We build benchtop labelling and packing machines and already have a 48 V servo drive in their cabinets.
We need a brushless servo motor to go with it, sold under our name and made for us under contract.

1. Volume is 30,000 a year. Aim for 60 euros ex works.
2. Rating: 750 W, 2.39 N m continuous at 3000 rpm, 7.2 N m peak for 3 s, 4400 rpm at no load.
3. The drive gives three phases at 25 A continuous and 75 A peak, with at most 34 V r.m.s. between lines. For feedback it supplies 5 V at 0.1 A and reads RS-485. It must know the shaft's angle within a turn at switch-on.
4. Mounting: 80 mm square flange, pilot 70 h7 and 3 mm high, four M6 socket screws on a 90 mm circle, put in from behind.
5. Shaft: 19 h6, ending 35 mm from the mounting face. Key 6 x 6 x 25, starting 3 mm from the shaft's end. M6 thread in the end.
6. At most 120 mm behind the mounting face. Only the connectors and their seats may stand outside the 80 mm square, on one side, and the height over them is at most 100 mm.
7. Mass at most 2.5 kg.
8. A belt pulls 392 N across the shaft at the key's middle, while 147 N pushes the shaft inwards. The bearings must last 8,000 hours at 3000 rpm under both.
9. Continuous duty in air of 40 C, bolted to an aluminium plate of 250 x 250 x 6 mm. IP65 with the plugs in.
10. Separate plug-in cables for power (four cores of 2.5 mm2) and feedback. Both must be able to run forwards, side by side.
11. The winding must pass 1500 V to the frame.
12. A contract motor works will build it. There is money for one large progressive press tool, and the works has no machine that winds wire inside a closed core.

---

**Torque inside an 80 mm square**

The flange, shaft and drive are fixed, so the motor has to grow from the inside. The bolt heads limit the body. Their axes lie 45 mm from the centre and an M6 head is 10 mm wide, so on the diagonals the body must stay inside a radius of 40. A plain round body of 79.5 mm would clear them, but the rear shield's screws would then have no metal to sit in. I make the body flush with the flange and cut a relief along each corner, with its floor 39.75 mm from the axis. The metal beside the reliefs takes four M3 screws at a radius of 40.7.

That leaves room for a stator 74 mm across, with 3 mm of wall at the flats. The rotor is 42.2 mm across in a 43 mm bore, a running gap of 0.4. With a stack of 42 mm, rated torque asks for a shear at the gap of 2.39 / (2 x pi x 0.0211² x 0.042) = 20 kPa. That is reasonable for neodymium magnets without a fan. The rotor has ten poles in two rows of surface magnets, glued and wrapped in glass tape. Twelve teeth with ten poles give 60 small cogging steps a turn; eight poles would give 24 larger ones.

The drive's voltage sets the turns. Nine turns a coil, with four coils in series a phase, should give 7.4 V per 1000 rpm, so 4400 rpm takes 32.6 V of the 34. Ten turns would need 36 V. At 0.122 N m per ampere, rated torque takes about 20 A, and peak about 62 A with some saturation. These winding constants are estimates until a motor is measured.

**Twelve coils without a winding needle**

The works can't wind inside a closed core, so the core must open. Twelve separate teeth would be easy to wind, but the bore would then depend on twelve joints, with a gap of only 0.4 mm. I cut the core into two pieces instead: a star of twelve teeth tied by 0.5 mm bridges at the bore, and a yoke ring that shrinks over dovetails on the teeth. Finished coils slide onto the teeth from outside. The bridges leak some flux, and I accept that for a bore that comes from one punch.

The split also suits the tooling money. The rotor sheet, 37.6 mm across, drops from the star's bore, and the star drops from inside the yoke. One strip of 0.5 mm electrical steel and one progressive tool make all three, 84 of each a motor.

Each coil is flat wire, 2.8 x 0.8, wound on edge in one layer. A turn is about 113 mm long, so a phase has 4.05 m of wire and 0.0172 x 4.05 / 2.24 = 0.031 ohm cold. At 20 A, with the copper at 115 C, the loss is 3 x 400 x 0.031 x 1.37 = 51 W. Moulded PPS saddles and aramid liners keep the copper off the steel.

The 24 coil ends have to become three phases and a star point. Joining them by hand is slow and easy to get wrong. They go through slots in a ring-shaped board with heavy copper, which rests on the rear saddles, and are soldered in one step.

**A housing that holds the stator when hot**

An extruded body would need a separate front flange, and another joint between pilot and bearing. At 30,000 a year I die-cast flange, body and front bearing hub in one piece of A380, then turn it from both ends. The rear shield is a second casting. Its spigot and bearing seat are turned in one chucking.

The stack is shrunk in by 0.08 mm on the diameter. Aluminium outgrows steel by about 0.0007 mm a degree at this size, so the grip is gone near 130 C. Resin therefore fills the space round the windings and keys onto four cast ribs, which also stop the star. It carries heat out too. The price is that a burnt winding can't be repaired.

**Carrying the belt**

The bearing centres lie 11 and 83.8 mm behind the face, and the belt pulls 19.5 mm before it. The front bearing carries 392 x 103.3 / 72.8 = 556 N and the rear one 164 N. I want the complete rotor to go in from the rear, so the front bearing must pass the 43 mm bore. A 6004 is 42 mm across and does.

The larger bearing would take thrust for longer, but its clamp would sit in front of the rotor, out of reach from the open rear. So the front bearing floats against a wave washer of about 90 N, with an O-ring in its seat against creep. The rear 6002 takes thrust between a shoulder in the shield and a retainer plate. It sees 147 + 90 = 237 N along the shaft. With 0.56 x 164 + 1.55 x 237 = 459 N equivalent and a rating of about 5.6 kN, it lasts about 10,000 hours. A thin 15 x 24 x 5 bearing would not reach 1,000. The front one lasts about 27,000.

The shaft is 42CrMo4. Its bending moment peaks at 12 N m at the front bearing, about 15 MPa at the relief groove beside it. The seal's track measures 19.9 mm, so that the 20 mm bearing slips over it; it must be hardened, which the model doesn't call for yet.

**Knowing the angle**

An optical disc would cost more and dislikes oil mist. A disc magnet on the shaft's end faces a sensor on a round board instead. A brass hub holds the magnet off the steel shaft, a moulded carrier centres the board, and a steel cup inside the cap keeps stray fields out. The cap is PBT-GF30, moulded with a pedestal for the feedback socket.

**62 A through the wall**

Receptacles for 2.5 mm2 wire need blades about 6 mm apart. Four in a straight row would need a shroud of about 25 mm and a base of 36, which, kept on the body's 49 mm flat, would reach into the feedback cable's lane. I stagger the blades in two rows, so the shroud is 16 mm wide and the base 27. The phase blades are crimped straight onto their leads, so a phase has no sliding contact inside the motor. The leads run round behind the connection board and are fixed by a bead of epoxy. Four thin wires with a service loop join the encoder board to its socket.

**Building and servicing it**

The wound stator drops into the hot housing and is potted round a mandrel. The power socket goes in from outside, leads first, and the leads are soldered through the open rear. The rotor follows with both bearings and the shield on it, then the shaft seal, encoder and cap. Four screws open the cap. The shaft seal presses in from the front.

**Check against the brief**

- Volume: castings, mouldings and stampings suit 30,000 a year.
- Buyer's name: the rating plate has still to be drawn.
- Price: not costed, so the 60 euros aren't shown until every piece is priced. The shared lamination strip, the two castings, the magnetic encoder and the connection board serve it.
- Torque, speed and drive limits: to be tested. The estimates are 20 A, 62 A and 32.6 V. Three seconds at peak put about 1,500 J into 0.24 kg of copper, some 16 C.
- Angle at switch-on, 5 V supply and RS-485: wired for, but the board's sensor, regulator and RS-485 chip have yet to be chosen and modelled; accuracy and current to be tested.
- Flange, pilot, bolts and shaft: met (80 mm, 70 h7 x 3, M6 on 90; 19 h6 x 35, key 3 mm from the end). Bolt heads pass with 0.25 mm to spare, and the 6.6 mm holes give another 0.3 for knurling, paint and casting.
- Length: met, 107 mm of 120. Height: met, 89.5 mm of 100. Only the sockets and their seats leave the square.
- Mass: met by estimate, about 2.2 kg of 2.5.
- Bearing life: met by calculation for the steel, about 10,000 hours at the rear against 8,000. The grease's life near 95 C isn't shown; its maker has to confirm it.
- Shaft loads: met in the shaft, where a notch factor of 3 turns 15 MPa into 45, against a fatigue limit above 300; to be tested in the housing. Only 1.2 mm of metal is left at the pilot's root. The bearing's 5.7 N m there pulls 1.5 N/mm at the edge and the wave washer's 90 N adds 0.4; on a 10 mm lever that bends the neck to about 80 MPa, against some 160 for A380. That leaves out the root's sharp corner and fatigue; work out both before release, and thicken the wall there if they ask for it.
- Continuous duty: to be tested. I expect about 85 W of loss, a case near 95 C and a winding near 115 C. The encoder's connector is rated for 105 C, which leaves only 10 C, and there is no thermometer in the winding, so the drive must work its heat out from the current. Whether it can has to be asked of the buyer.
- Safe to touch: missed. The case, and the plate that carries off its heat, will burn a hand at a touch, so before release the machine needs a guard that keeps hands off both. It can't sit on the motor, as only the sockets and their seats may leave the 80 mm square, and its shape depends on the machine round the plate. Its distance from the metal and the size of its openings have to be worked out, so that no finger gets through and the air still carries off the 85 W. The motor must pass its heat test with that guard on. The model doesn't have this guard yet.
- IP65: to be tested. The two sealing O-rings are squeezed 23%, socket gaskets 20%.
- Cables: met in the layout. The feedback socket's middle lies 9.5 mm clear of the power socket's base, so a cable under 19 mm thick passes a power plug no wider than that base. Both sockets may have to be made to order, and the power receptacles' rating must be confirmed.
- 1500 V: to be tested. The coils' bare ends stand 2.1 mm from the earthed retainer.

design.py (build123d, millimetres) builds the pieces and their assembly, and ends with product, the parts list, where each made piece names the folder of its shop programs. Part 1 of 2:

FILE: design.py
"""Brushless servo motor: 80 mm frame, 750 W, 48 V, 12 teeth, 10 poles, magnetic encoder.

Pieces are drawn as seen from the rear: z runs along the shaft from the mounting face to the
encoder cap, and y points to the sockets.
"""

import functools
import math

from build123d import *


# Mounting face: 80 mm servo flange for four M6 bolts, pilot 70 h7
FRAME = 80
FLANGE_T = 8
CORNER_CLIP = 6.5
BOLT_PCD, BOLT_HOLE = 90, 6.6
PILOT_D, PILOT_H, PILOT_UNDER = 70, 3, 0.015
FLANGE_BREAK = 0.3

# Body
HOUSING_L = 85
SHIELD_T = 5
LENGTH = 107
FLAT_W = 49
RELIEF_D, RELIEF_SLOPE = 79.5, 3  # an ISO 4762 M6 head passes all along
BOLT_ROOM_D, BOLT_ROOM_FLAT, BOLT_ROOM_END = 77.5, 48, 21  # an ISO 7089 M6 washer lies flat behind the flange
EDGE_R, RELIEF_R, CORNER_R = 1, 2, 2
BODY_END = HOUSING_L + SHIELD_T

# Housing and rear shield are die castings
STOCK = 0.5  # left on faces that are machined
SEAT_DRAFT, DEEP_DRAFT, DRAFT_OUT, DRAFT_IN, CAST_R = 0.6, 1.1, 2, 3, 1.5
LEAD = 0.5  # lead-in of bores and spigots

# Output shaft: 19 h6 with a DIN 6885 A key and an M6 end thread, all under the cap
SHAFT_D, SHAFT_OUT, SHAFT_UNDER = 19, 35, 0.01
KEY_W, KEY_L, KEYWAY_DEPTH, KEY_Z = 6, 25, 3.5, -19.5
END_THREAD, END_THREAD_DEPTHS, CENTRE_D = 6, (16, 19), 7
SHOULDER_Z = -5.5  # a hub stops here, clear of the pilot

# Shaft cap: a round cap of dipped vinyl, drawn as it is stretched over shaft and key
SLEEVE_WALL, SLEEVE_MOUTH, SLEEVE_SHOULDER, SLEEVE_TIP = 1.6, -3.5, -40, -45
POINT_ROWS, SLEEVE_ROWS, SLEEVE_GRIP = 6, 24, 0.2  # its sections, and its grip on the shaft's radius
DRAPE, DRAPE_STEP, DRAPE_FADE = (2.6, 2.8, 1.2, 0.2), 15, 5  # how far the key lifts it, at each step of degrees from the key; the length in which that dies away

# Bearings 6004 and 6002 and the lip seal (bore, outside, width)
FRONT_BEARING, FRONT_BEARING_Z = (20, 42, 12), 5
REAR_BEARING, REAR_BEARING_Z = (15, 32, 9), 79.3  # its retainer stands clear of the coils' bare ends
SEAL, SEAL_Z = (20, 28, 5), -2.8
TRACK_D = 19.9  # the seal's track, h11: the bearing slips over it
K5, H6 = 0.01, 0.01  # journals and seats over their nominal sizes
WAVES, WAVE_T, WAVE_ROOM = 4, 0.4, 2
CIRCLIP_T, CIRCLIP_GROOVE_D, CIRCLIP_GROOVE_W = 1, 14.3, 1.1  # DIN 471, 15 mm
FRONT_SEAT_Z = FRONT_BEARING_Z - WAVE_ROOM
BEARING_END = FRONT_BEARING_Z + FRONT_BEARING[2]
CREEP_RING, CREEP_GROOVE_DEPTH, CREEP_RING_Z = 42, 1.25, FRONT_BEARING_Z + FRONT_BEARING[2] / 2  # an O-ring keeps the floating ring from creeping in its seat
REAR_SEAT_Z = REAR_BEARING_Z + REAR_BEARING[2]

# Inside of the housing
FRONT_WALL = 4
HUB_D, HUB_END = 49, BEARING_END - 1
RIBS, RIB_W, RIB_R = 4, 3, 34.2  # the star stops on their ends, and they key the potting
SEAL_STOP_D = 24
SPIGOT_D, SPIGOT_L = 75, 5

# Stator: a star of teeth, dovetailed into a yoke ring that is shrunk onto it
TEETH = 12
SHEET, SHEETS = 0.5, 84
STACK_Z = 23
STATOR_D, STATOR_BORE, SHRINK_FIT = 74, 43, 0.08
TOOTH_W, TIP_W, BRIDGE, BRIDGE_ANGLE = 5.6, 7.2, 0.5, 8
SLOT_IN, SLOT_OUT = 22.3, 33.3
DOVETAIL_NECK, DOVETAIL_W, DOVETAIL_H = 3.2, 4.2, 1.5
STAR_FIT, FLANK_PLAY = 0.015, 0.03  # each tooth's end is tight in the yoke; the dovetail's flanks only guide
STACK_L = SHEET * SHEETS
STACK_END = STACK_Z + STACK_L
STACK_MID = STACK_Z + STACK_L / 2

VOLTS, WATTS, RATED_TORQUE, PEAK_TORQUE, TOP_RPM = 48, 750, 2.39, 7.2, 4400
RATED_AMPS, RATED_VOLTS = 20, 25  # r.m.s., at 3000 rpm; the drive can give 34 V between lines
TURNS, WIRE_W, WIRE_T = 9, 2.8, 0.8
WIRE_PITCH = 1.09  # leaves 0.16 for the upset of the bend's inner edge and 0.13 for the enamel
INSULATOR_WALL, LINER_T, LINER_LAP = 0.8, 0.2, 0.7
LINER_PLAY, COIL_PLAY = 0.05, 0.1
GATE_W, GATE_H, GATE_STUB = 1.5, 0.6, 0.2  # an insulator's gate, at the foot of its outer horn, and the most that is left of it
LINK_BOARD_D, LINK_BOARD_BORE, LINK_BOARD_Z, LINK_BOARD_T = 72, 43.6, 71.5, 2
COIL_SLOT = (3.5, 1.4)
TERMINAL_R, TERMINAL_HOLE = 32.7, 2.1
TERMINALS = {"U": 315, "V": 225, "W": 195}  # degrees round the connection board; each lies between two coils
COIL_R = TOOTH_W / 2 + LINER_PLAY + LINER_T + COIL_PLAY + WIRE_W / 2
COIL_RISE = (TURNS - 0.5) * WIRE_PITCH
COIL_X = (SLOT_IN + SLOT_OUT - COIL_RISE) / 2
COIL_TIP = LINK_BOARD_Z + LINK_BOARD_T + 0.7 - STACK_MID

# Rotor
POLES, MAGNET_ROWS = 10, 2
MAGNET_W, MAGNET_T, MAGNET_L = 10.5, 3.2, 20.7  # two rows leave 0.6 between the balance rings
AIR_GAP, WRAP_T, GLUE_LINE = 0.4, 0.2, 0.1
CORE_BORE, CORE_FIT, RING_FIT = 22, 0.03, 0.04  # tight on the ground shaft; a lamination die holds 0.01
CORE_HOLES, CORE_HOLE_D, CORE_HOLE_R = 5, 3, 14.2
TONGUE_W, TONGUE_H, TONGUE_PLAY = 4, 1.2, 0.05
RING_T, RING_BORE = 3, CORE_BORE + CORE_FIT - RING_FIT
COLLAR_D, SHAFT_END = 25, 90.5
UNDERCUT_W, UNDERCUT = 1.5, 0.25
MAGNET_R = STATOR_BORE / 2 - AIR_GAP - WRAP_T
CORE_FLAT = MAGNET_R - MAGNET_T - GLUE_LINE
MAGNET_END_PLAY = (STACK_L - MAGNET_ROWS * MAGNET_L) / (MAGNET_ROWS + 1)

# Rear shield
SHIELD_SCREWS = [(x, y) for x in (-35.5, 35.5) for y in (-20, 20)]
DOWEL_AT, DOWEL_D, DOWEL_L, DOWEL_DEPTH, DOWEL_HOLE = (20, -35.5), 2, 6, 3.5, 2.1
SHIELD_FLOOR, SHIELD_HUB_D, SPIGOT_BORE = 87, 39, 69
SHOULDER_D = 28  # clears the rear bearing's shield
BOSS_R, BOSS_D = 20, 8
RETAINER_ANGLES, RETAINER_D, RETAINER_T = (30, 150, 270), 48, 3
HUB_FACE_Z = REAR_BEARING_Z + 0.2  # the bearing stands proud, so that the retainer grips it
CORD, GROOVE_W, GROOVE_DEPTH = 1.5, 2, 1.15  # O-rings, squeezed 23%
SPIGOT_GROOVE_Z, SPIGOT_RING = 82, 72.5
DECK_D, DECK_H = 56, 1.5
DECK_Z = BODY_END + DECK_H

# Encoder
SENSOR_MAGNET_D, SENSOR_MAGNET_T, SENSOR_MAGNET_END = 10, 2.5, 94.2
MAGNET_HUB_D, STEM_D, STEM_L, STEM_PLAY = 13, 6, 6, 0.03
ENCODER_BOARD_D, ENCODER_BOARD_Z, BOARD_T, BOARD_HOLE = 46, 96.5, 1.6, 2.7
ENCODER_ANGLES = (90, 210, 330)
CARRIER_WALL = 1.5
HEADER_AT = (-11, 3)
SCREEN_D, SCREEN_H, SCREEN_T, SCREEN_BEND = 53, 12.5, 0.5, 2

# Encoder cap
CAP_D, CAP_WALL, CAP_EDGE, CAP_DRAFT = 62, 2.5, 2, 1.5
EAR_R, EAR_D, EAR_T = 34.5, 7, 3.5
EAR_ANGLES = (45, 135, 225, 315)
CAP_WASHER = (6, 2.7, 0.5)  # ISO 7089: spreads the head's load on the plastic
PEDESTAL_W, PEDESTAL_Y, PEDESTAL_END = 22, 42, 106
INSERT_D, INSERT_L = 3, 4  # M2 heat-set inserts

# Sockets: x, z of their middles; base and shroud as width, length, height
POWER_X, POWER_Z, PAD_H, PAD_RIM = -9.5, 73, 2, 0.4
POWER_BASE, POWER_SHROUD, POWER_SCREW_SPAN = (27, 22, 2.5), (16, 13, 5), 22
BLADES, BLADE_PITCH, BLADE_SHIFT = 4, 3, 2.6  # staggered to a 6 mm grid, as a straight row leaves no room for the cable plug's walls and seals
BLADE = (0.8, 2.8, 7)  # IEC 61210 tab 2.8 x 0.8 and its free length; it takes a high-current box receptacle (MCP 2.8, silver-plated, 2.5 mm2)
SHROUD_WALL = 1
SIGNAL_X, SIGNAL_Z = 13.5, 99
SIGNAL_BASE, SIGNAL_SHROUD, SIGNAL_SCREW_SPAN = (21, 13, 2.5), (11, 7.5, 3), 16.6
SIGNAL_PINS = [(x, -1) for x in (-2.7, -0.9, 0.9, 2.7)] + [(x, 1) for x in (-1.8, 0, 1.8)]
POWER_WINDOW, SIGNAL_WINDOW, WINDOW_R, WINDOW_DEPTH = (15.2, 13.2), (8, 6), 2, 10
GASKET_T, GASKET_RIM, GASKET_SQUEEZE = 1, 1.5, 0.2
POWER_RECESS, SIGNAL_RECESS = (19.3, 17.3), (14.1, 12.1)  # under the sockets; each leaves its gasket room to bulge
SIGNAL_GASKET_WINDOW = (10.5, 8.5)  # the recess centres this gasket, and the socket's skirt the other
PLUG_X, CRIMP_SHIFT = BLADE_PITCH / 2, 3.6  # the three crimps stand in a row behind the connection board
POWER_PLUG, SKIRT_H, WELL_FLOOR = (10, 4.4, 7.7), 3, 1.5  # inside the window
PLUG_HEAD, PLUG_NOSE, PLUG_HEAD_H, PLUG_R = (POWER_PLUG[0], 5.2), (2.6, 10.6), 3.3, 1.2  # they cover the blades' shanks
CRIMP_D, CRIMP_BORE, CRIMP_L, SHANK_L = 2.6, 1.9, 5, 2  # a phase blade's barrel for 14 AWG, and the shank above it
STRAP_Z, EARTH_SLEEVE_D, RISER_X = 1.2, 3.4, -6.5  # moulded into the power socket's base
TAIL = 3  # solder tails under the encoder socket
PAD_Y = FRAME / 2 + PAD_H

# Leads, PTFE: 14 AWG for the phases, 28 AWG for the encoder
PHASE_D, PHASE_BEND, PHASE_Z = 2.3, 7.2, POWER_Z + CRIMP_SHIFT
PHASE_LANES, BEAD_ANGLE, BEAD_W = (27.4, 29.9, 32.4), 153, 4
SIGNAL_WIRE_D, PLUG_PITCH, LOOP_Z = 0.7, 1.25, 102

# Threads: pitch, tap drill, clearance hole
METRIC = {2: (0.4, 1.6, 2.4), 2.5: (0.45, 2.05, 2.9), 3: (0.5, 2.5, 3.4), 6: (1, 5, 6.6)}
# Depth of thread and of drill in the blind holes
SHIELD_THREAD, CAP_THREAD, ENCODER_THREAD, POWER_THREAD = (8, 10), (5.3, 6.2), (6.5, 8), (3.1, 3.7)

BASE = (Align.CENTER, Align.CENTER, Align.MIN)


def tan(angle):
    return math.tan(math.radians(angle))


def polar(radius, angle):
    return radius * math.cos(math.radians(angle)), radius * math.sin(math.radians(angle))


def turned(corners, angle):
    """Corners (x, y) or (x, y, radius), turned about the axis."""
    cos, sin = polar(1, angle)
    return [(x * cos - y * sin, x * sin + y * cos, *radius) for x, y, *radius in corners]


def around(corners, count):
    return [corner for k in range(count) for corner in turned(corners, 360 * k / count)]


def both_sides(corners):
    return [(x, -y, *radius) for x, y, *radius in reversed(corners)] + corners


def on_top(x, y, z):
    """A plane that looks up from the socket side; its y runs toward the flange."""
    return Plane((x, y, z), x_dir=(1, 0, 0), z_dir=(0, 1, 0))


def rounded(corners):
    """A face through corners (x, y), or (x, y, radius) where one is rounded."""
    with BuildSketch(mode=Mode.PRIVATE) as face:
        Polygon(*[c[:2] for c in corners], align=None)
        for x, y, radius in (c for c in corners if len(c) == 3):
            fillet(face.vertices().sort_by_distance((x, y, 0))[0], radius)
    return face.sketch


def half_section(corners):
    """A profile of (radius, z) corners, ready to revolve about z."""
    return Plane.XZ * rounded(corners)


def tube(outside, bore, length):
    with BuildPart(mode=Mode.PRIVATE) as ring:
        Cylinder(outside / 2, length, align=BASE)
        Hole(bore / 2)
    return ring.part


def drilled(d, depth, thread=None, thread_depth=0, point=140):
    """The room that a drill leaves below z = 0, and a tap after it."""
    mouth = [(thread / 2, 0), (thread / 2, -thread_depth), (d / 2, -thread_depth)] if thread else [(d / 2, 0)]
    with BuildPart(mode=Mode.PRIVATE) as hole:
        revolve(half_section([(0, 0), *mouth, (d / 2, -depth), (0, -depth - d / 2 * tan(90 - point / 2))]), Axis.Z)
    return hole.part


def tapped(size, depths, point=140):
    return drilled(METRIC[size][1], depths[1], size, depths[0], point)


def reamed(d, depth):
    return drilled(d - 0.2, depth + 1, d, depth)


def body_outline(relief_d=RELIEF_D, flat_w=FLAT_W):
    """Four flats, and a relief along each corner for the mounting bolts."""
    flank = lambda x: flat_w / 2 + (FRAME / 2 - x) * tan(RELIEF_SLOPE)
    foot = (relief_d / math.sqrt(2) - flank(0)) / (1 - tan(RELIEF_SLOPE))
    return rounded(around(both_sides([(FRAME / 2, flat_w / 2, EDGE_R), (foot, flank(foot), RELIEF_R)]), 4))


def flange_outline():
    with BuildSketch(mode=Mode.PRIVATE) as flange:
        Rectangle(FRAME, FRAME)
        chamfer(flange.vertices(), CORNER_CLIP)
        fillet(flange.vertices(), CORNER_R)
    return flange.sketch


def pad_outline():
    with BuildSketch(mode=Mode.PRIVATE) as pad:
        RectangleRounded(POWER_BASE[0] + 2 * PAD_RIM, POWER_BASE[1] + 2 * PAD_RIM, 3)
    return pad.sketch


# ---------------------------------------------------------------- housing

HOUSING_FLOOR, CAST_END = FRONT_WALL - PILOT_H, HOUSING_L + STOCK
BOLT_ANGLES = (45, 135, 225, 315)
FLANGE_BACK = [Plane((*polar(BOLT_PCD / 2, side * BOLT_ANGLES[0]), FLANGE_T), z_dir=(0, side * tan(SEAT_DRAFT), 1)) for side in (-1, 1)]
MOUTH_R, CAST_SEAT_R = SPIGOT_D / 2 - 0.35, FRONT_BEARING[1] / 2 - 0.3
CHAMBER_R = MOUTH_R - (CAST_END - HOUSING_FLOOR) * tan(DEEP_DRAFT)
HOUSING_ROOM = [(0, FRONT_SEAT_Z + STOCK), (CAST_SEAT_R - (HUB_END - FRONT_SEAT_Z) * tan(DRAFT_IN), FRONT_SEAT_Z + STOCK, 1), (CAST_SEAT_R, HUB_END),
                (HUB_D / 2, HUB_END, CAST_R), (HUB_D / 2 + (HUB_END - HOUSING_FLOOR) * tan(DRAFT_IN), HOUSING_FLOOR, CAST_R), (CHAMBER_R, HOUSING_FLOOR, CAST_R),
                (MOUTH_R, CAST_END), (0, CAST_END)]
HOUSING_NOSE = [(0, -PILOT_H), (SEAL[1] / 2 - 0.3, -PILOT_H), (SEAL[1] / 2 - 0.7, SEAL_Z + SEAL[2] - STOCK, 1), (0, SEAL_Z + SEAL[2] - STOCK)]


@functools.cache
def housing_core():
    """The room inside the casting, with a rib behind each flat."""
    with BuildPart(mode=Mode.PRIVATE) as core:
        revolve(half_section(HOUSING_ROOM), Axis.Z)
        with BuildSketch(Plane.XY.offset(STACK_Z + STOCK)):
            with PolarLocations(RIB_R + 2.5, RIBS):
                RectangleRounded(5, RIB_W, 0.8)
        extrude(amount=-STACK_Z - STOCK, taper=-DEEP_DRAFT, mode=Mode.SUBTRACT)
        fillet(core.edges(Select.NEW).filter_by_position(Axis.Z, 0, STACK_Z), 0.8)
    return core.part


def bolt_pins():
    """They core the bolt holes, from the mounting face."""
    with BuildPart(mode=Mode.PRIVATE) as pins:
        with Locations([(*polar(BOLT_PCD / 2, a), -STOCK) for a in BOLT_ANGLES]):
            Cone(BOLT_HOLE / 2 + (FLANGE_T + STOCK) * tan(DRAFT_OUT), BOLT_HOLE / 2 - STOCK * tan(DRAFT_OUT), FLANGE_T + 2 * STOCK, align=BASE)
        for plane in FLANGE_BACK:
            split(bisect_by=plane, keep=Keep.BOTTOM)
    return pins.part


@functools.cache
def housing_casting():
    """Flange and body in one. A slide draws off each flat, so the flats need no draft."""
    with BuildPart(mode=Mode.PRIVATE) as casting:
        with BuildSketch(Plane.XY.offset(-STOCK)):
            add(flange_outline())
        extrude(amount=FLANGE_T + 2 * STOCK)
        chamfer(casting.edges().group_by(Axis.Z)[0], FLANGE_BREAK + STOCK)
        for plane in FLANGE_BACK:
            split(bisect_by=plane, keep=Keep.BOTTOM)
        for z, end, outline in ((FLANGE_T - 1, BOLT_ROOM_END, body_outline(BOLT_ROOM_D, BOLT_ROOM_FLAT)), (BOLT_ROOM_END, CAST_END, body_outline())):
            with BuildSketch(Plane.XY.offset(z)):
                add(outline)
            extrude(amount=end - z)
        with BuildSketch(on_top(POWER_X, FRAME / 2, POWER_Z)):
            add(pad_outline())
        extrude(amount=PAD_H + STOCK, taper=DRAFT_IN)
        with BuildSketch(on_top(POWER_X, PAD_Y + STOCK, POWER_Z)):
            RectangleRounded(*[side + 0.4 for side in POWER_WINDOW], WINDOW_R)
        extrude(amount=-WINDOW_DEPTH - STOCK, taper=DRAFT_IN, mode=Mode.SUBTRACT)
        pilot = PILOT_D / 2 + STOCK
        revolve(half_section([(0, -PILOT_H), (pilot - 0.2, -PILOT_H), (pilot, -STOCK, 0.8), (pilot + 2, -STOCK), (pilot + 2, 0), (0, 0)]), Axis.Z)
        revolve(half_section(HOUSING_NOSE), Axis.Z, mode=Mode.SUBTRACT)
        add(housing_core(), mode=Mode.SUBTRACT)
        add(bolt_pins(), mode=Mode.SUBTRACT)
    return casting.part


# Turned contours as (radius, z), each in the direction of its cut
PILOT_R, FRONT_SEAT_R = (PILOT_D - PILOT_UNDER) / 2, (FRONT_BEARING[1] + H6) / 2
HOUSING_FACE = [(PILOT_R - LEAD - 0.1, -PILOT_H - 0.1), (PILOT_R, -PILOT_H + LEAD), (PILOT_R, 0), (54, 0)]
HOUSING_SEAL_SEAT = [(SEAL[1] / 2 + LEAD + 0.1, -PILOT_H - 0.1), (SEAL[1] / 2, -PILOT_H + LEAD), (SEAL[1] / 2, SEAL_Z + SEAL[2]),
                     (SEAL_STOP_D / 2, SEAL_Z + SEAL[2]), (SEAL_STOP_D / 2, FRONT_SEAT_Z + 1)]
HOUSING_BORE = [(SPIGOT_D / 2 + 0.4, HOUSING_L), (SPIGOT_D / 2, HOUSING_L - 1), (SPIGOT_D / 2, STACK_END + 2),
                (STATOR_D / 2, STACK_END + 0.5), (STATOR_D / 2, STACK_Z), (RIB_R - 0.5, STACK_Z)]
HOUSING_BEARING_SEAT = [(FRONT_SEAT_R + LEAD + 0.1, HUB_END + 0.1), (FRONT_SEAT_R, HUB_END - LEAD), (FRONT_SEAT_R, FRONT_SEAT_Z), (SEAL_STOP_D / 2 - 1, FRONT_SEAT_Z)]


def inside(contour):
    """The profile between a bored contour and the axis."""
    return half_section([(0, contour[0][1]), *contour, (0, contour[-1][1])])


@functools.cache
def make_housing():
    with BuildPart() as housing:
        add(housing_casting())
        split(bisect_by=on_top(0, PAD_Y, 0), keep=Keep.BOTTOM)
        split(bisect_by=Plane.XY.offset(HOUSING_L), keep=Keep.BOTTOM)
        revolve(half_section([*HOUSING_FACE, (HOUSING_FACE[-1][0], HOUSING_FACE[0][1])]), Axis.Z, mode=Mode.SUBTRACT)
        for contour in (HOUSING_SEAL_SEAT, HOUSING_BORE, HOUSING_BEARING_SEAT):
            revolve(inside(contour), Axis.Z, mode=Mode.SUBTRACT)
        with Locations((0, 0, STACK_Z)):
            Cylinder(STATOR_D / 2 + UNDERCUT, UNDERCUT_W, align=BASE, mode=Mode.SUBTRACT)
        with Locations((0, 0, CREEP_RING_Z)):
            Cylinder(FRONT_BEARING[1] / 2 + CREEP_GROOVE_DEPTH, GROOVE_W, mode=Mode.SUBTRACT)
        with Locations([(x, y, HOUSING_L) for x, y in SHIELD_SCREWS]):
            add(tapped(3, SHIELD_THREAD), mode=Mode.SUBTRACT)
        with Locations((*DOWEL_AT, HOUSING_L)):
            add(reamed(DOWEL_D, DOWEL_DEPTH), mode=Mode.SUBTRACT)
        with Locations(on_top(POWER_X, PAD_Y, POWER_Z)), GridLocations(POWER_SCREW_SPAN, 0, 2, 1):
            add(tapped(2, POWER_THREAD, point=180), mode=Mode.SUBTRACT)  # blind, as they lie outside the gasket
    return housing.part


# ---------------------------------------------------------------- rear shield

SPIGOT_Z = HOUSING_L - SPIGOT_L
SHIELD_SPIGOT = [(SPIGOT_D / 2 - LEAD, SPIGOT_Z), (SPIGOT_D / 2 - 0.015, SPIGOT_Z + LEAD), (SPIGOT_D / 2 - 0.015, HOUSING_L), (48, HOUSING_L)]
REAR_SEAT_R = (REAR_BEARING[1] + H6) / 2
SHIELD_SEAT = [(REAR_SEAT_R + LEAD, HUB_FACE_Z), (REAR_SEAT_R, HUB_FACE_Z + LEAD), (REAR_SEAT_R, REAR_SEAT_Z), (SHOULDER_D / 2, REAR_SEAT_Z), (SHOULDER_D / 2, DECK_Z + 1)]
SHIELD_DECK = [(DECK_D / 2 - 0.325, DECK_Z), (DECK_D / 2 - 0.025, DECK_Z - 0.3), (DECK_D / 2 - 0.025, BODY_END), (48, BODY_END)]
HEAD_SINK_D, HEAD_SINK = 6, 4
SHIELD_PARTING, SHIELD_WEB = HOUSING_L - STOCK, (REAR_SEAT_Z - STOCK, REAR_SEAT_Z + 2)


@functools.cache
def shield_casting():
    rear, hub, deck = BODY_END + STOCK, HUB_FACE_Z - STOCK, DECK_Z + STOCK
    seat_r, spigot_r = REAR_BEARING[1] / 2 - 0.3, SPIGOT_D / 2 + 0.3
    with BuildPart(mode=Mode.PRIVATE) as casting:
        with BuildSketch(Plane.XY.offset(SHIELD_PARTING)):
            add(body_outline())
        extrude(amount=rear - SHIELD_PARTING, taper=DRAFT_OUT)
        revolve(half_section([(0, SPIGOT_Z), (spigot_r, SPIGOT_Z), (spigot_r + 0.2, SHIELD_PARTING), (DECK_D / 2 + STOCK, rear), (DECK_D / 2 + 0.3, deck), (0, deck)]), Axis.Z)
        revolve(half_section([(0, SPIGOT_Z), (SPIGOT_BORE / 2, SPIGOT_Z), (SPIGOT_BORE / 2 - 0.5, SHIELD_FLOOR, CAST_R), (0, SHIELD_FLOOR)]), Axis.Z, mode=Mode.SUBTRACT)
        with BuildSketch(Plane.XY.offset(hub)) as top:
            Circle(SHIELD_HUB_D / 2)
            with Locations([polar(BOSS_R, a) for a in RETAINER_ANGLES + ENCODER_ANGLES]):
                Circle(BOSS_D / 2 - 0.5)
            fillet(top.vertices(), 2 * CAST_R)
        extrude(amount=SHIELD_FLOOR + 0.5 - hub, taper=-DRAFT_IN)
        fillet([e for e in casting.edges() if abs(e.center().Z - SHIELD_FLOOR) < 0.01 and math.hypot(*tuple(e @ 0)[:2]) < BOSS_R + BOSS_D], CAST_R)
        with Locations([(*polar(EAR_R - 0.5, a), SPIGOT_Z + 2) for a in EAR_ANGLES]):
            Cone(2.8, 3.2, SHIELD_FLOOR - SPIGOT_Z - 1.5, align=BASE)
        revolve(half_section([(0, hub), (seat_r, hub), (seat_r - 0.5, SHIELD_WEB[0], 1), (0, SHIELD_WEB[0])]), Axis.Z, mode=Mode.SUBTRACT)
        revolve(half_section([(0, deck), (SHOULDER_D / 2 - 0.3, deck), (SHOULDER_D / 2 - 0.7, SHIELD_WEB[1], 1), (0, SHIELD_WEB[1])]), Axis.Z, mode=Mode.SUBTRACT)
    return casting.part


def make_rear_shield():
    with BuildPart() as shield:
        add(shield_casting())
        split(bisect_by=Plane.XY.offset(HUB_FACE_Z), keep=Keep.TOP)
        split(bisect_by=Plane.XY.offset(DECK_Z), keep=Keep.BOTTOM)
        revolve(half_section([*SHIELD_SPIGOT, (SHIELD_SPIGOT[-1][0], SPIGOT_Z)]), Axis.Z, mode=Mode.SUBTRACT)
        revolve(inside(SHIELD_SEAT), Axis.Z, mode=Mode.SUBTRACT)
        with BuildSketch(Plane.XZ):
            with Locations((SPIGOT_D / 2, SPIGOT_GROOVE_Z)):
                Rectangle(2 * GROOVE_DEPTH, GROOVE_W)
        revolve(axis=Axis.Z, mode=Mode.SUBTRACT)
        revolve(half_section([*SHIELD_DECK, (SHIELD_DECK[-1][0], DECK_Z)]), Axis.Z, mode=Mode.SUBTRACT)
        with Locations((0, 0, BODY_END - GROOVE_DEPTH)):
            add(tube(DECK_D + 2 * GROOVE_W, DECK_D, GROOVE_DEPTH), mode=Mode.SUBTRACT)
        with Locations([(x, y, BODY_END) for x, y in SHIELD_SCREWS]):
            Hole(METRIC[3][2] / 2, SHIELD_T)
        with Locations((*DOWEL_AT, BODY_END)):
            Hole(DOWEL_HOLE / 2, SHIELD_T)
        with Locations([(*polar(EAR_R, a), BODY_END) for a in EAR_ANGLES]):
            add(tapped(2.5, CAP_THREAD), mode=Mode.SUBTRACT)
        with Locations([(*polar(BOSS_R, a), DECK_Z) for a in ENCODER_ANGLES]):
            add(tapped(2.5, ENCODER_THREAD), mode=Mode.SUBTRACT)
        with Locations([(*polar(BOSS_R, a), DECK_Z) for a in RETAINER_ANGLES]):
            CounterBoreHole(METRIC[3][2] / 2, HEAD_SINK_D / 2, HEAD_SINK)
    return shield.part


def make_bearing_retainer():
    with BuildPart() as retainer:
        with BuildSketch():
            Circle(RETAINER_D / 2)
            Circle(SHOULDER_D / 2, mode=Mode.SUBTRACT)
            with Locations([polar(BOSS_R, a) for a in RETAINER_ANGLES]):
                Circle(1.5, mode=Mode.SUBTRACT)
        extrude(amount=RETAINER_T)
    return retainer.part


# ---------------------------------------------------------------- stator

DOVETAIL = [(SLOT_OUT + DOVETAIL_H, DOVETAIL_W / 2), (SLOT_OUT, DOVETAIL_NECK / 2)]
BRIDGE_R = (STATOR_BORE / 2 + BRIDGE) / math.cos(math.radians(BRIDGE_ANGLE / 2))
STAR = around(both_sides([*DOVETAIL, (SLOT_OUT, TOOTH_W / 2), (SLOT_IN, TOOTH_W / 2), (SLOT_IN, TIP_W / 2), polar(BRIDGE_R, 180 / TEETH - BRIDGE_ANGLE / 2)]), TEETH)
COIL_ROOM, TIP_ROOM = COIL_R + WIRE_W / 2 + 0.25, COIL_R + WIRE_W / 2 - 0.25  # half widths at the yoke and at the tooth's tip
YOKE = around(both_sides([(x - STAR_FIT, y + FLANK_PLAY) for x, y in [*DOVETAIL, (SLOT_OUT, COIL_ROOM)]]), TEETH)

# Rotor, star and yoke lie one inside the other, and drop in that order from one strip in one progressive die


def make_star_lamination():
    with BuildPart() as star:
        with BuildSketch():
            Polygon(*STAR, align=None)
            Circle(STATOR_BORE / 2, mode=Mode.SUBTRACT)
        extrude(amount=SHEET)
    return star.part


def make_yoke_lamination():
    with BuildPart() as yoke:
        with BuildSketch():
            Circle((STATOR_D + SHRINK_FIT) / 2)
            Polygon(*YOKE, align=None, mode=Mode.SUBTRACT)
        extrude(amount=SHEET)
    return yoke.part


COIL_SPACE = (SLOT_IN + LINER_PLAY + LINER_T, SLOT_OUT - LINER_PLAY - LINER_T)
INSULATOR_H, HORN_W, SADDLE_R = LINK_BOARD_Z - STACK_END, DOVETAIL_NECK - 0.4, COIL_R - WIRE_W / 2 - COIL_PLAY
HORN_DRAFT, HORN_FOOT = 0.55, INSULATOR_WALL + 0.12
GATE_X = COIL_SPACE[1] + (INSULATOR_WALL + HORN_FOOT) / 2


def saddle_core():
    """The hollow under an insulator."""
    inner, outer = COIL_SPACE
    with BuildPart(mode=Mode.PRIVATE) as core:
        with BuildSketch():
            with Locations(((inner + outer) / 2, 0)):
                RectangleRounded(outer - inner - 2 * INSULATOR_WALL, TOOTH_W - 3 * INSULATOR_WALL, 0.5)
        extrude(amount=SADDLE_R - 1.5 * INSULATOR_WALL, taper=10)
    return core.part


def make_insulator():
    """A saddle on each end of a tooth: the end turns lie on it between two horns, which at the rear carry the connection board. z = 0 lies on the stack."""
    (inner, outer), wall = COIL_SPACE, INSULATOR_WALL
    with BuildPart() as insulator:
        with BuildSketch(Plane.YZ.offset(inner)):
            Circle(SADDLE_R)
            Trapezoid(TOOTH_W, SADDLE_R + 1, 89, align=(Align.CENTER, Align.MIN), mode=Mode.INTERSECT)
        extrude(amount=outer - inner)
        with BuildSketch():
            for x, width in ((inner - wall / 2, TOOTH_W), (outer + wall / 2, HORN_W)):
                with Locations((x, 0)):
                    Rectangle(HORN_FOOT, width)
        extrude(amount=INSULATOR_H, taper=HORN_DRAFT)
        add(saddle_core(), mode=Mode.SUBTRACT)
    return insulator.part


def make_slot_liner():
    """Aramid paper, folded round one side of a coil; it laps over both saddles."""
    (inner, outer), t, flank = COIL_SPACE, LINER_T, TOOTH_W / 2 + LINER_PLAY
    with BuildPart() as liner:
        with BuildSketch():
            Polygon((inner - t, flank), (outer + t, flank), (outer + t, COIL_ROOM), (outer, COIL_ROOM), (outer, flank + t), (inner, flank + t),
                    (inner, TIP_ROOM), (inner - t, TIP_ROOM), align=None)
        extrude(amount=STACK_L / 2 + LINER_LAP, both=True)
    return liner.part


# Both ends of a tooth, as seen from the stack's middle
SADDLES = [Pos(Z=STACK_L / 2), Rot(X=180) * Pos(Z=STACK_L / 2)]


def make_coil():
    """Enamelled flat wire, wound on edge in one layer; both ends stand through the connection board."""
    sides, step = 2 * TURNS, WIRE_PITCH / 2
    with BuildPart(mode=Mode.PRIVATE) as end_turn:
        with BuildSketch():
            with Locations((0, COIL_R)):
                Rectangle(WIRE_T, WIRE_W)
        sweep(path=Plane.YZ * Edge.make_helix(WIRE_PITCH, step, COIL_R, lefthand=True), is_frenet=True)
    with BuildPart() as coil:
        for k in range(sides):
            with Locations(Pos(COIL_X + k * step) * Rot(X=180 * k)):
                with Locations((0, COIL_R, 0)):
                    Box(WIRE_T, WIRE_W, STACK_L)
                if k < sides - 1:
                    with Locations((0, 0, -STACK_L / 2)):
                        add(end_turn.part)
        with Locations([(x, y, STACK_L / 2) for x, y in COIL_ENDS]):
            Box(WIRE_T, WIRE_W, COIL_TIP - STACK_L / 2, align=BASE)
    return coil.part


COIL_ENDS = [(COIL_X, COIL_R), (COIL_X + COIL_RISE, -COIL_R)]


def make_connection_board():
    with BuildPart() as board:
        with BuildSketch():
            Circle(LINK_BOARD_D / 2)
            Circle(LINK_BOARD_BORE / 2, mode=Mode.SUBTRACT)
            with PolarLocations(0, TEETH), Locations(COIL_ENDS):
                SlotOverall(*COIL_SLOT, rotation=90, mode=Mode.SUBTRACT)
            with Locations([polar(TERMINAL_R, a) for a in TERMINALS.values()]):
                Circle(TERMINAL_HOLE / 2, mode=Mode.SUBTRACT)
        extrude(amount=LINK_BOARD_T)
    return board.part


def make_potting():
    """Heat-conducting epoxy, poured in past the connection board's rim, up to its underside. A plain mandrel fills the stator's bore, seals in the bearing seat's lead-in, and is drawn out to the rear; silicone plugs shut the power window and the board's three terminal holes."""
    mandrel, (inner, outer) = STATOR_BORE / 2, COIL_SPACE
    wedge = rounded([(SLOT_IN + 2.5, 0), *[(SLOT_OUT + 0.3, y) for y in (-2.4, 2.4)]])
    # The resin runs between the turns too; here each coil has a plain room
    with BuildPart(mode=Mode.PRIVATE) as room:
        with BuildSketch():
            Polygon(*both_sides([(outer + LINER_T, COIL_ROOM), (inner + 2, COIL_ROOM), (inner + 0.2, COIL_R + WIRE_W / 2), (inner, TIP_ROOM), (inner - LINER_T, TIP_ROOM)]), align=None)
        extrude(amount=STACK_L / 2 + INSULATOR_H, both=True)
        with BuildSketch(Plane.YZ):
            SlotCenterToCenter(STACK_L + 2 * LINER_LAP - 1, 2 * COIL_ROOM + 0.1, rotation=90)
            Rectangle(2 * COIL_ROOM + 0.1, STACK_L, align=(Align.CENTER, Align.MIN))
        extrude(amount=STATOR_D / 2, mode=Mode.INTERSECT)
        with Locations(SADDLES):
            add(make_insulator())
            with Locations((GATE_X, 0)):
                Box(2 * GATE_STUB, GATE_W + GATE_STUB, GATE_H + GATE_STUB / 2, align=BASE)  # the resin flows round the gate's stub
    with BuildPart() as potting:
        revolve(half_section([(HUB_D / 2, HOUSING_FLOOR), (STATOR_D / 2, HOUSING_FLOOR), (STATOR_D / 2, STACK_Z), (mandrel, STACK_Z), (mandrel, HUB_END),
                              (mandrel + 1, HUB_END - CAST_R), (HUB_D / 2, HUB_END - CAST_R)]), Axis.Z)
        with Locations((0, 0, STACK_END)):
            add(tube(SPIGOT_D, STATOR_BORE, INSULATOR_H))
        add(make_housing(), mode=Mode.SUBTRACT)
        with BuildSketch(Plane.XY.offset(STACK_Z)):
            with PolarLocations(0, TEETH, 180 / TEETH):
                add(wedge)
        extrude(amount=STACK_L)
        with Locations((0, 0, STACK_MID)), PolarLocations(0, TEETH):
            add(room.part, mode=Mode.SUBTRACT)
    return potting.part


def make_lead_bead():
    """A bead of epoxy that fixes the three phase leads to the connection board; z = 0 lies on the board."""
    height, inner, outer = PHASE_Z - LINK_BOARD_Z - LINK_BOARD_T, PHASE_LANES[0] - PHASE_D, PHASE_LANES[-1] + PHASE_D
    with BuildPart() as bead:
        with BuildSketch(Plane.XZ):
            add(rounded([(inner, 0), (outer, 0), (outer, height + PHASE_D, 2), (inner, height + PHASE_D, 2)]))
            with Locations([(r, height) for r in PHASE_LANES]):
                Circle(PHASE_D / 2 + 0.05, mode=Mode.SUBTRACT)
        extrude(amount=BEAD_W / 2, both=True)
    return bead.part


# ---------------------------------------------------------------- rotor

CORE_Z, CORE_END = STACK_Z - RING_T, STACK_END + RING_T
SHAFT_NECK = 19
OUTPUT_R = (SHAFT_D - SHAFT_UNDER) / 2
SHAFT_FRONT = [(OUTPUT_R - 1, -SHAFT_OUT), (OUTPUT_R, -SHAFT_OUT + 1), (OUTPUT_R, SHOULDER_Z), (TRACK_D / 2, SHOULDER_Z), (TRACK_D / 2, FRONT_SEAT_Z),
               ((FRONT_BEARING[0] + K5) / 2, FRONT_SEAT_Z + 1), ((FRONT_BEARING[0] + K5) / 2, BEARING_END), (COLLAR_D / 2, BEARING_END)]
SHAFT_REAR = [(REAR_BEARING[0] / 2 - LEAD, SHAFT_END), ((REAR_BEARING[0] + K5) / 2, SHAFT_END - LEAD), ((REAR_BEARING[0] + K5) / 2, REAR_BEARING_Z),
              (SHAFT_NECK / 2, REAR_BEARING_Z), (SHAFT_NECK / 2, CORE_END + 3), ((CORE_BORE + CORE_FIT) / 2, CORE_END + 0.5),
              ((CORE_BORE + CORE_FIT) / 2, CORE_Z), (COLLAR_D / 2, CORE_Z)]
SHAFT_GROOVES = [(SHAFT_D - 2 * UNDERCUT, SHOULDER_Z - 1, 1), (FRONT_BEARING[0] - 2 * UNDERCUT, BEARING_END - UNDERCUT_W, UNDERCUT_W), (CORE_BORE - 2 * UNDERCUT, CORE_Z, 1),
                 (REAR_BEARING[0] - 2 * UNDERCUT, REAR_BEARING_Z, UNDERCUT_W), (CIRCLIP_GROOVE_D, REAR_SEAT_Z, CIRCLIP_GROOVE_W)]  # diameter, z, width
TONGUE_WAY = (STACK_Z, CORE_END + 3, CORE_BORE / 2 - TONGUE_H - 0.2)  # from, to, floor


def make_shaft():
    centre = Cone(0, CENTRE_D / 2, CENTRE_D / 2 / tan(30), align=(Align.CENTER, Align.CENTER, Align.MAX))
    with BuildPart() as shaft:
        revolve(half_section([(0, -SHAFT_OUT), *SHAFT_FRONT, *reversed(SHAFT_REAR), (0, SHAFT_END)]), Axis.Z)
        for d, z, width in SHAFT_GROOVES:
            with BuildSketch(Plane.XY.offset(z)):
                Circle(COLLAR_D / 2)
                Circle(d / 2, mode=Mode.SUBTRACT)
            extrude(amount=width, mode=Mode.SUBTRACT)
        with BuildSketch(on_top(0, SHAFT_D / 2 - KEYWAY_DEPTH, KEY_Z)):
            SlotOverall(KEY_L, KEY_W, rotation=90)
        extrude(amount=KEY_W, mode=Mode.SUBTRACT)
        start, end, floor = TONGUE_WAY
        with BuildSketch(on_top(0, floor, (start + end) / 2)):
            SlotCenterToCenter(end - start, TONGUE_W, rotation=90)
        extrude(amount=TONGUE_W, mode=Mode.SUBTRACT)
        with Locations(Plane((0, 0, -SHAFT_OUT), z_dir=(0, 0, -1))):
            add(tapped(END_THREAD, END_THREAD_DEPTHS), mode=Mode.SUBTRACT)
            add(centre, mode=Mode.SUBTRACT)
        with Locations((0, 0, SHAFT_END)):
            add(reamed(STEM_D, STEM_L + 1), mode=Mode.SUBTRACT)
            add(centre, mode=Mode.SUBTRACT)
    return shaft.part


CORE = around(both_sides([(CORE_FLAT, MAGNET_W / 2 + 0.15), (CORE_FLAT + 0.4, MAGNET_W / 2 + 0.15)]), POLES)


def make_rotor_lamination():
    """Ten flats with locating ribs between them; the tongue keys it to the shaft."""
    with BuildPart() as lamination:
        with BuildSketch():
            Polygon(*CORE, align=None)
            Circle(CORE_BORE / 2, mode=Mode.SUBTRACT)
            with Locations((0, CORE_BORE / 2)):
                Rectangle(TONGUE_W - TONGUE_PLAY, 2 * TONGUE_H)
            with PolarLocations(CORE_HOLE_R, CORE_HOLES):
                Circle(CORE_HOLE_D / 2, mode=Mode.SUBTRACT)
        extrude(amount=SHEET)
    return lamination.part


def make_magnet():
    with BuildPart() as magnet:
        with BuildSketch():
            Circle(MAGNET_R)
            with Locations((MAGNET_R, 0)):
                Rectangle(2 * MAGNET_T, MAGNET_W, mode=Mode.INTERSECT)
        extrude(amount=MAGNET_L)
        chamfer(magnet.edges().filter_by(Axis.Z).group_by(Axis.X)[0], 0.2)
    return magnet.part


def make_magnet_bed():
    """The epoxy that bonds the magnets to the core and fills the gaps between them."""
    with BuildPart() as bed:
        with BuildSketch():
            Circle(MAGNET_R)
            Polygon(*CORE, align=None, mode=Mode.SUBTRACT)
            with PolarLocations(MAGNET_R, POLES):
                Rectangle(2 * MAGNET_T, MAGNET_W, mode=Mode.SUBTRACT)
        extrude(amount=STACK_L)
    return bed.part


def make_magnet_wrap():
    return tube(2 * (MAGNET_R + WRAP_T), 2 * MAGNET_R, STACK_L + 2 * RING_T)


def make_balance_ring():
    """The rotor is balanced by drilling into these."""
    with BuildPart() as ring:
        add(tube(2 * MAGNET_R, RING_BORE, RING_T))
        chamfer(ring.edges().filter_by(GeomType.CIRCLE).group_by(Axis.Z)[0].sort_by(SortBy.RADIUS)[0], LEAD)
    return ring.part


POCKET_D = SENSOR_MAGNET_D + 0.1


def make_magnet_hub():
    """Brass keeps the encoder magnet's field out of the steel shaft; z = 0 is the shaft's end."""
    top, stem = SENSOR_MAGNET_END - SHAFT_END, (STEM_D - STEM_PLAY) / 2
    with BuildPart() as hub:
        revolve(half_section([(0, -STEM_L), (stem - LEAD, -STEM_L), (stem, LEAD - STEM_L), (stem, 0), (MAGNET_HUB_D / 2, 0), (MAGNET_HUB_D / 2, top), (0, top)]), Axis.Z)
        with Locations((0, 0, top)):
            Hole(POCKET_D / 2, SENSOR_MAGNET_T)
    return hub.part


def cap_section(z, radius, share):
    """The shaft cap's outline at z, with that share of the key's bulge."""
    steps = 360 // DRAPE_STEP
    lifts = [*DRAPE, *[0] * (steps + 1 - 2 * len(DRAPE)), *DRAPE[:0:-1]]
    points = [Vector(*polar(radius + share * lifts[k - steps // 2], k * DRAPE_STEP - 90), z) for k in range(steps)]
    return Face(Wire([Edge.make_spline(points, periodic=True, parameters=list(range(steps + 1)))]))


def cap_form(grow, mouth):
    """The room inside the shaft cap, or with grow its outside: a pointed sleeve that drapes over the key."""
    r, mouth_r, key_end = SHAFT_D / 2 - SLEEVE_GRIP + grow, TRACK_D / 2 + grow, KEY_Z - KEY_L / 2
    shoulder, tip = SLEEVE_SHOULDER + (SLEEVE_WALL - grow) * 0.6, SLEEVE_TIP + (SLEEVE_WALL - grow) * 1.1
    rows = [(tip + (shoulder - tip) * k / POINT_ROWS, 1 + (r - 1) * k / POINT_ROWS, 0) for k in range(POINT_ROWS)] + [(shoulder + 0.2, r - 0.4, 0)]
    for k in range(1, SLEEVE_ROWS + 1):
        along = k / SLEEVE_ROWS
        z = shoulder + (mouth - shoulder) * along
        fade = min(max((key_end - z) / DRAPE_FADE, 0), 1)
        bulge = math.cos(fade * math.pi / 2) ** 2 * (1 - 0.2 * along ** 8)  # it rises to the key's end, and eases toward the mouth
        rows.append((z, r + (mouth_r - r) * along ** 4, bulge))
    with BuildPart(mode=Mode.PRIVATE) as form:
        loft([cap_section(*row) for row in rows])
    return form.part


def make_shaft_cap():
    """Bought; it guards shaft and key until the motor is fitted."""
    with BuildPart() as cap:
        add(cap_form(SLEEVE_WALL, SLEEVE_MOUTH))
        add(cap_form(0, SLEEVE_MOUTH + 0.5), mode=Mode.SUBTRACT)
    return cap.part


# ---------------------------------------------------------------- encoder

def make_encoder_carrier():
    """Its collar sits in the shield's bore and its rim centres the board; z = 0 lies on the shield."""
    seat, rim, wall = ENCODER_BOARD_Z - DECK_Z, ENCODER_BOARD_D / 2 + 0.1, CARRIER_WALL
    collar = SHOULDER_D / 2 - 0.075
    with BuildPart() as carrier:
        revolve(half_section([(collar - wall, -wall), (collar - 0.3, -wall), (collar, 0.3 - wall), (collar, 0), (rim + wall + 0.1, 0),
                              (rim + wall - 0.05, seat + BOARD_T), (rim + 0.1, seat + BOARD_T), (rim - 0.05, wall, 0.5), (collar - wall + 0.1, wall)]), Axis.Z)
        with Locations([(*polar(BOSS_R, a), wall) for a in ENCODER_ANGLES]):
            Cone(3.4, 3.3, seat - wall, align=BASE)
        with Locations([(*polar(BOSS_R, a), 0) for a in ENCODER_ANGLES]):
            Cone(METRIC[2.5][2] / 2, METRIC[2.5][2] / 2 + 0.1, seat, align=BASE, mode=Mode.SUBTRACT)
    return carrier.part


def make_encoder_board():
    with BuildPart() as board:
        Cylinder(ENCODER_BOARD_D / 2, BOARD_T, align=BASE)
        with Locations([polar(BOSS_R, a) for a in ENCODER_ANGLES]):
            Hole(BOARD_HOLE / 2)
    return board.part


SCREEN_Z = LENGTH - CAP_WALL
SCREEN_WINDOW = (SIGNAL_X, SIGNAL_Z - 0.5 - SCREEN_Z, SIGNAL_WINDOW[0] + 1, SIGNAL_WINDOW[1])  # x, z, width, height

def make_magnetic_screen():
    """A soft steel cup that keeps stray fields from the sensor; z = 0 is its floor's outside."""
    r, t = SCREEN_D / 2, SCREEN_T
    x, z, width, height = SCREEN_WINDOW
    with BuildPart() as screen:
        revolve(half_section([(0, 0), (r, 0, SCREEN_BEND + t), (r, -SCREEN_H), (r - t, -SCREEN_H), (r - t, -t, SCREEN_BEND), (0, -t)]), Axis.Z)
        with BuildSketch(on_top(x, 0, z)):
            RectangleRounded(width, height, 1.5)
        extrude(amount=r, mode=Mode.SUBTRACT)
    return screen.part


CAP_ROOM = [(0, BODY_END), (DECK_D / 2 + 0.4, BODY_END), (DECK_D / 2 + 0.1, BODY_END + 0.3), (DECK_D / 2 - 0.4, SCREEN_Z, 1.5), (0, SCREEN_Z)]


def cap_ducts():
    """What the mould's slide forms: the duct for the encoder's wires, and the holes for the socket's inserts."""
    with BuildPart(mode=Mode.PRIVATE) as ducts:
        with BuildSketch(on_top(SIGNAL_X, PEDESTAL_Y, SIGNAL_Z)):
            RectangleRounded(SIGNAL_WINDOW[0] + 0.4, SIGNAL_WINDOW[1] + 0.4, WINDOW_R)
        extrude(amount=-PEDESTAL_Y / 2 - 1, taper=1)
        with BuildSketch(on_top(SIGNAL_X, PEDESTAL_Y, SIGNAL_Z)):
            with GridLocations(SIGNAL_SCREW_SPAN, 0, 2, 1):
                Circle(INSERT_D / 2)
        extrude(amount=-INSERT_L - 1)
    return ducts.part


def cap_pockets():
    # They core the pedestal out, under the duct and beside it
    under = SIGNAL_Z - SIGNAL_WINDOW[1] / 2 - CAP_WALL - BODY_END
    with BuildPart(mode=Mode.PRIVATE) as pockets:
        for depth, end, between in ((under, PEDESTAL_Y - CAP_WALL, 0), (PEDESTAL_END - CAP_WALL - BODY_END, PEDESTAL_Y - INSERT_L - 2.5, SIGNAL_WINDOW[0] + 4)):
            with BuildSketch(Plane.XY.offset(BODY_END)):
                with Locations((SIGNAL_X, end - 6)):
                    Rectangle(PEDESTAL_W - 4, 12)
                    if between:
                        Rectangle(between, 12, mode=Mode.SUBTRACT)
                Circle(CAP_D / 2, mode=Mode.SUBTRACT)
                with Locations(polar(EAR_R, EAR_ANGLES[0])):
                    Circle(EAR_D / 2 + 2, mode=Mode.SUBTRACT)
            extrude(amount=depth, taper=1)
    return pockets.part


def make_encoder_cap():
    height = LENGTH - BODY_END
    with BuildPart() as cap:
        revolve(half_section([(0, BODY_END), (CAP_D / 2, BODY_END), (CAP_D / 2 - height * tan(CAP_DRAFT), LENGTH, CAP_EDGE), (0, LENGTH)]), Axis.Z)
        with BuildSketch(Plane.XY.offset(BODY_END)):
            with Locations((SIGNAL_X, PEDESTAL_Y - 14)):
                Rectangle(PEDESTAL_W + 0.4, 32)
        extrude(amount=PEDESTAL_END - BODY_END, taper=CAP_DRAFT)
        split(bisect_by=on_top(0, PEDESTAL_Y, 0), keep=Keep.BOTTOM)
        with BuildSketch(Plane.XY.offset(BODY_END)):
            with PolarLocations(EAR_R - 2, len(EAR_ANGLES), EAR_ANGLES[0]):
                SlotCenterToCenter(4, EAR_D)
        extrude(amount=EAR_T, taper=CAP_DRAFT)
        with BuildSketch(Plane.XY.offset(BODY_END + EAR_T)):
            with PolarLocations(EAR_R, 1, EAR_ANGLES[0]), Locations((0, -3)):
                SlotCenterToCenter(6, CAP_WASHER[0] + 0.4, rotation=90)
        extrude(amount=height - EAR_T, taper=-CAP_DRAFT, mode=Mode.SUBTRACT)
        with Locations([(*polar(EAR_R, a), BODY_END) for a in EAR_ANGLES]):
            Hole(METRIC[2.5][2] / 2, EAR_T + 1)
        revolve(half_section(CAP_ROOM), Axis.Z, mode=Mode.SUBTRACT)
        add([cap_ducts(), cap_pockets()], mode=Mode.SUBTRACT)
    return cap.part


# ---------------------------------------------------------------- sockets

POWER_GASKET, SIGNAL_GASKET = ([side + 2 * GASKET_RIM for side in window] for window in (POWER_WINDOW, SIGNAL_GASKET_WINDOW))


def gasket(outside, window):
    with BuildPart(mode=Mode.PRIVATE) as frame:
        with BuildSketch():
            RectangleRounded(*outside, 1.5)
            RectangleRounded(*window, 1.5, mode=Mode.SUBTRACT)
        extrude(amount=GASKET_T)
    return frame.part


def make_power_gasket():
    return gasket(POWER_GASKET, POWER_WINDOW)


def make_encoder_gasket():
    return gasket(SIGNAL_GASKET, SIGNAL_GASKET_WINDOW)


EARTH_X, *PHASE_XS = [(k - (BLADES - 1) / 2) * BLADE_PITCH for k in range(BLADES)]
SOCKET_FLOOR = GASKET_T - GASKET_SQUEEZE
CRIMP_END, PLUG_END = -WELL_FLOOR - SHANK_L - CRIMP_L, -WELL_FLOOR - POWER_PLUG[2]


def blade(row, foot):
    with BuildPart(mode=Mode.PRIVATE) as tab:
        with Locations((0, row, foot)):
            Box(*BLADE[:2], BLADE[2] - foot, align=BASE)
        chamfer(tab.edges().filter_by(Axis.X).group_by(Axis.Z)[-1], 0.5)
    return tab.part


def phase_contact(row):
    """Blade, shank and crimp barrel are one piece of copper, so a phase has no sliding contact inside the motor."""
    t, width, _ = BLADE
    with BuildPart(mode=Mode.PRIVATE) as contact:
        add(blade(row, -WELL_FLOOR))
        with Locations((0, (row - CRIMP_SHIFT) / 2, -WELL_FLOOR - width)):
            Box(t, row + CRIMP_SHIFT + width, width, align=BASE)
        with Locations((0, -CRIMP_SHIFT, CRIMP_END)):
            Cylinder(CRIMP_D / 2, CRIMP_L, align=BASE)
            Cylinder(CRIMP_BORE / 2, CRIMP_L - t, align=BASE, mode=Mode.SUBTRACT)
    return contact.part


def make_power_contact():
    return phase_contact(-BLADE_SHIFT)


def make_cranked_power_contact():
    return phase_contact(BLADE_SHIFT)


def phase_contacts():
    """U and W stand in the rear row, and V in the front row, beside the earth blade."""
    return [*[Pos(X=x) * make_power_contact() for x in PHASE_XS[::2]], Pos(X=PLUG_X) * make_cranked_power_contact()]


def power_recess():
    with BuildPart(mode=Mode.PRIVATE) as recess:
        with BuildSketch():
            RectangleRounded(*POWER_RECESS, 1.5)
        extrude(amount=SOCKET_FLOOR)
    return recess.part


def make_earth_contact():
    """Its strap runs through the well's floor, rises in the key, and ends in a sleeve, which one of the socket's screws clamps onto the housing's bare pad."""
    t, width, _ = BLADE
    screw, near, far = -POWER_SCREW_SPAN / 2, width / 2 - BLADE_SHIFT, -width / 2 - BLADE_SHIFT
    with BuildPart() as contact:
        with BuildSketch(Plane.XY.offset(STRAP_Z)):
            Polygon((RISER_X, far), (RISER_X, near), (screw + 3, near), (screw + 1, 1), (screw - 1, -1), (screw + 2, far), align=None)
        extrude(amount=t)
        with Locations((screw, 0)):
            Cylinder(EARTH_SLEEVE_D / 2, POWER_BASE[2], align=BASE)
            Hole(1.1)
        add(power_recess(), mode=Mode.SUBTRACT)
        with Locations((RISER_X, -BLADE_SHIFT, -WELL_FLOOR)):
            Box(t, width, WELL_FLOOR + STRAP_Z + t, align=BASE)
        with Locations(((RISER_X + EARTH_X) / 2, 0, -WELL_FLOOR)):
            Box(EARTH_X - RISER_X + t, 2 * BLADE_SHIFT + width, t, align=BASE)
        with Locations((EARTH_X, 0)):
            add(blade(BLADE_SHIFT, -WELL_FLOOR))
    return contact.part


def plug_outline(play=0):
    """The head of the winding's plug; the nose round the cranked shank is its key."""
    with BuildSketch(mode=Mode.PRIVATE) as outline:
        with Locations((PLUG_X, -CRIMP_SHIFT - POWER_PLUG[1] / 2 - play)):
            for width, length in (PLUG_HEAD, PLUG_NOSE):
                RectangleRounded(width + 2 * play, length + 2 * play, PLUG_R + play, align=(Align.CENTER, Align.MIN))
    return outline.sketch


def make_power_socket():
    """Bought; z = 0 lies on the pad, level with the well's floor. The corner holes take the cable plug's screws, and a key in the well's free corner polarises it;
    the skirt centres the socket in the window and keys the winding's plug."""
    width, length, height = POWER_BASE
    corners = (POWER_SCREW_SPAN, length - 5, 2, 2)
    well_w, well_l = (side - 2 * SHROUD_WALL for side in POWER_SHROUD[:2])
    with BuildPart() as socket:
        with BuildSketch():
            RectangleRounded(width, length, 2.5)
        extrude(amount=height)
        with BuildSketch(Plane.XY.offset(height)):
            RectangleRounded(*POWER_SHROUD[:2], 1.8)
        extrude(amount=POWER_SHROUD[2])
        with Locations((0, 0, height)), GridLocations(*corners):
            Cylinder(2.1, 0.8, align=BASE)
        with Locations((0, 0, 1.2)), GridLocations(*corners):
            Cylinder(1, height, align=BASE, mode=Mode.SUBTRACT)
        with GridLocations(POWER_SCREW_SPAN, 0, 2, 1):
            Hole(1.1)
        add(power_recess(), mode=Mode.SUBTRACT)
        with BuildSketch(Plane.XY.offset(SOCKET_FLOOR)):
            RectangleRounded(*[side - 0.2 for side in POWER_WINDOW], WINDOW_R - 0.1)
        extrude(amount=-SOCKET_FLOOR - SKIRT_H)
        with BuildSketch():
            RectangleRounded(well_w, well_l, 0.8)
            with Locations((-well_w / 2, -well_l / 2)):
                Rectangle(BLADE_PITCH, 2 * BLADE_SHIFT, align=Align.MIN, mode=Mode.SUBTRACT)
        extrude(amount=height + POWER_SHROUD[2], mode=Mode.SUBTRACT)
        with BuildSketch(Plane.XY.offset(-WELL_FLOOR)):
            add(plug_outline(0.1))
        extrude(amount=-SKIRT_H, mode=Mode.SUBTRACT)
        add(phase_contacts(), mode=Mode.SUBTRACT)
        for row, xs in ((-BLADE_SHIFT, PHASE_XS[::2]), (BLADE_SHIFT, [PLUG_X])):
            with BuildSketch(Plane.XZ.offset(-row)):
                with Locations([(x, -WELL_FLOOR) for x in xs]):
                    Trapezoid(BLADE[0] + 2 * LEAD, LEAD, 45, align=(Align.CENTER, Align.MIN))  # leads each blade into its slot
            extrude(amount=BLADE[1] / 2, both=True, mode=Mode.SUBTRACT)
        add(make_earth_contact(), mode=Mode.SUBTRACT)
    return socket.part


def make_power_plug():
    """Bought; the socket's keyed insert, in which the three crimped blades latch, each in a cavity of its own. It carries no current; z = 0 lies on the pad."""
    with BuildPart() as plug:
        with BuildSketch(Plane.XY.offset(-WELL_FLOOR)):
            add(plug_outline())
        extrude(amount=-PLUG_HEAD_H)
        with BuildSketch(Plane.XY.offset(-WELL_FLOOR)):
            with Locations((PLUG_X, -CRIMP_SHIFT)):
                RectangleRounded(*POWER_PLUG[:2], PLUG_R)
        extrude(amount=-POWER_PLUG[2])
        chamfer(plug.faces().sort_by(Axis.Z)[-1].edges(), 0.3)
        with Locations([(x, -CRIMP_SHIFT, PLUG_END) for x in PHASE_XS]):
            Cylinder(CRIMP_D / 2, POWER_PLUG[2], align=BASE, mode=Mode.SUBTRACT)
        add(phase_contacts(), mode=Mode.SUBTRACT)
    return plug.part


PIN_D = 0.6


def signal_shroud(grow=0):
    """The encoder socket's shroud, with its clipped corners."""
    with BuildSketch(mode=Mode.PRIVATE) as outline:
        Rectangle(SIGNAL_SHROUD[0] + 2 * grow, SIGNAL_SHROUD[1] + 2 * grow)
        chamfer(outline.vertices(), 1.6 + 0.6 * grow)
        fillet(outline.vertices(), 1.2 + grow)
    return outline.sketch


def make_encoder_socket():
    """Bought; z = 0 lies on the pedestal. The two blind holes take the cable plug's screws."""
    width, length, height = SIGNAL_BASE
    with BuildPart() as socket:
        with BuildSketch():
            RectangleRounded(width, length, 1.5)
        extrude(amount=height)
        with BuildSketch(Plane.XY.offset(height)):
            add(signal_shroud())
            add(signal_shroud(-0.8), mode=Mode.SUBTRACT)
        extrude(amount=SIGNAL_SHROUD[2])
        with GridLocations(SIGNAL_SCREW_SPAN, 0, 2, 1):
            Hole(1.1)
        with Locations((0, length / 2 - 2.3, 1)), GridLocations(SIGNAL_SCREW_SPAN, 0, 2, 1):
            Cylinder(0.8, height, align=BASE, mode=Mode.SUBTRACT)
        with BuildSketch():
            RectangleRounded(*SIGNAL_RECESS, 1.5)
        extrude(amount=SOCKET_FLOOR, mode=Mode.SUBTRACT)
        with Locations(SIGNAL_PINS):
            Hole(PIN_D / 2)
    return socket.part
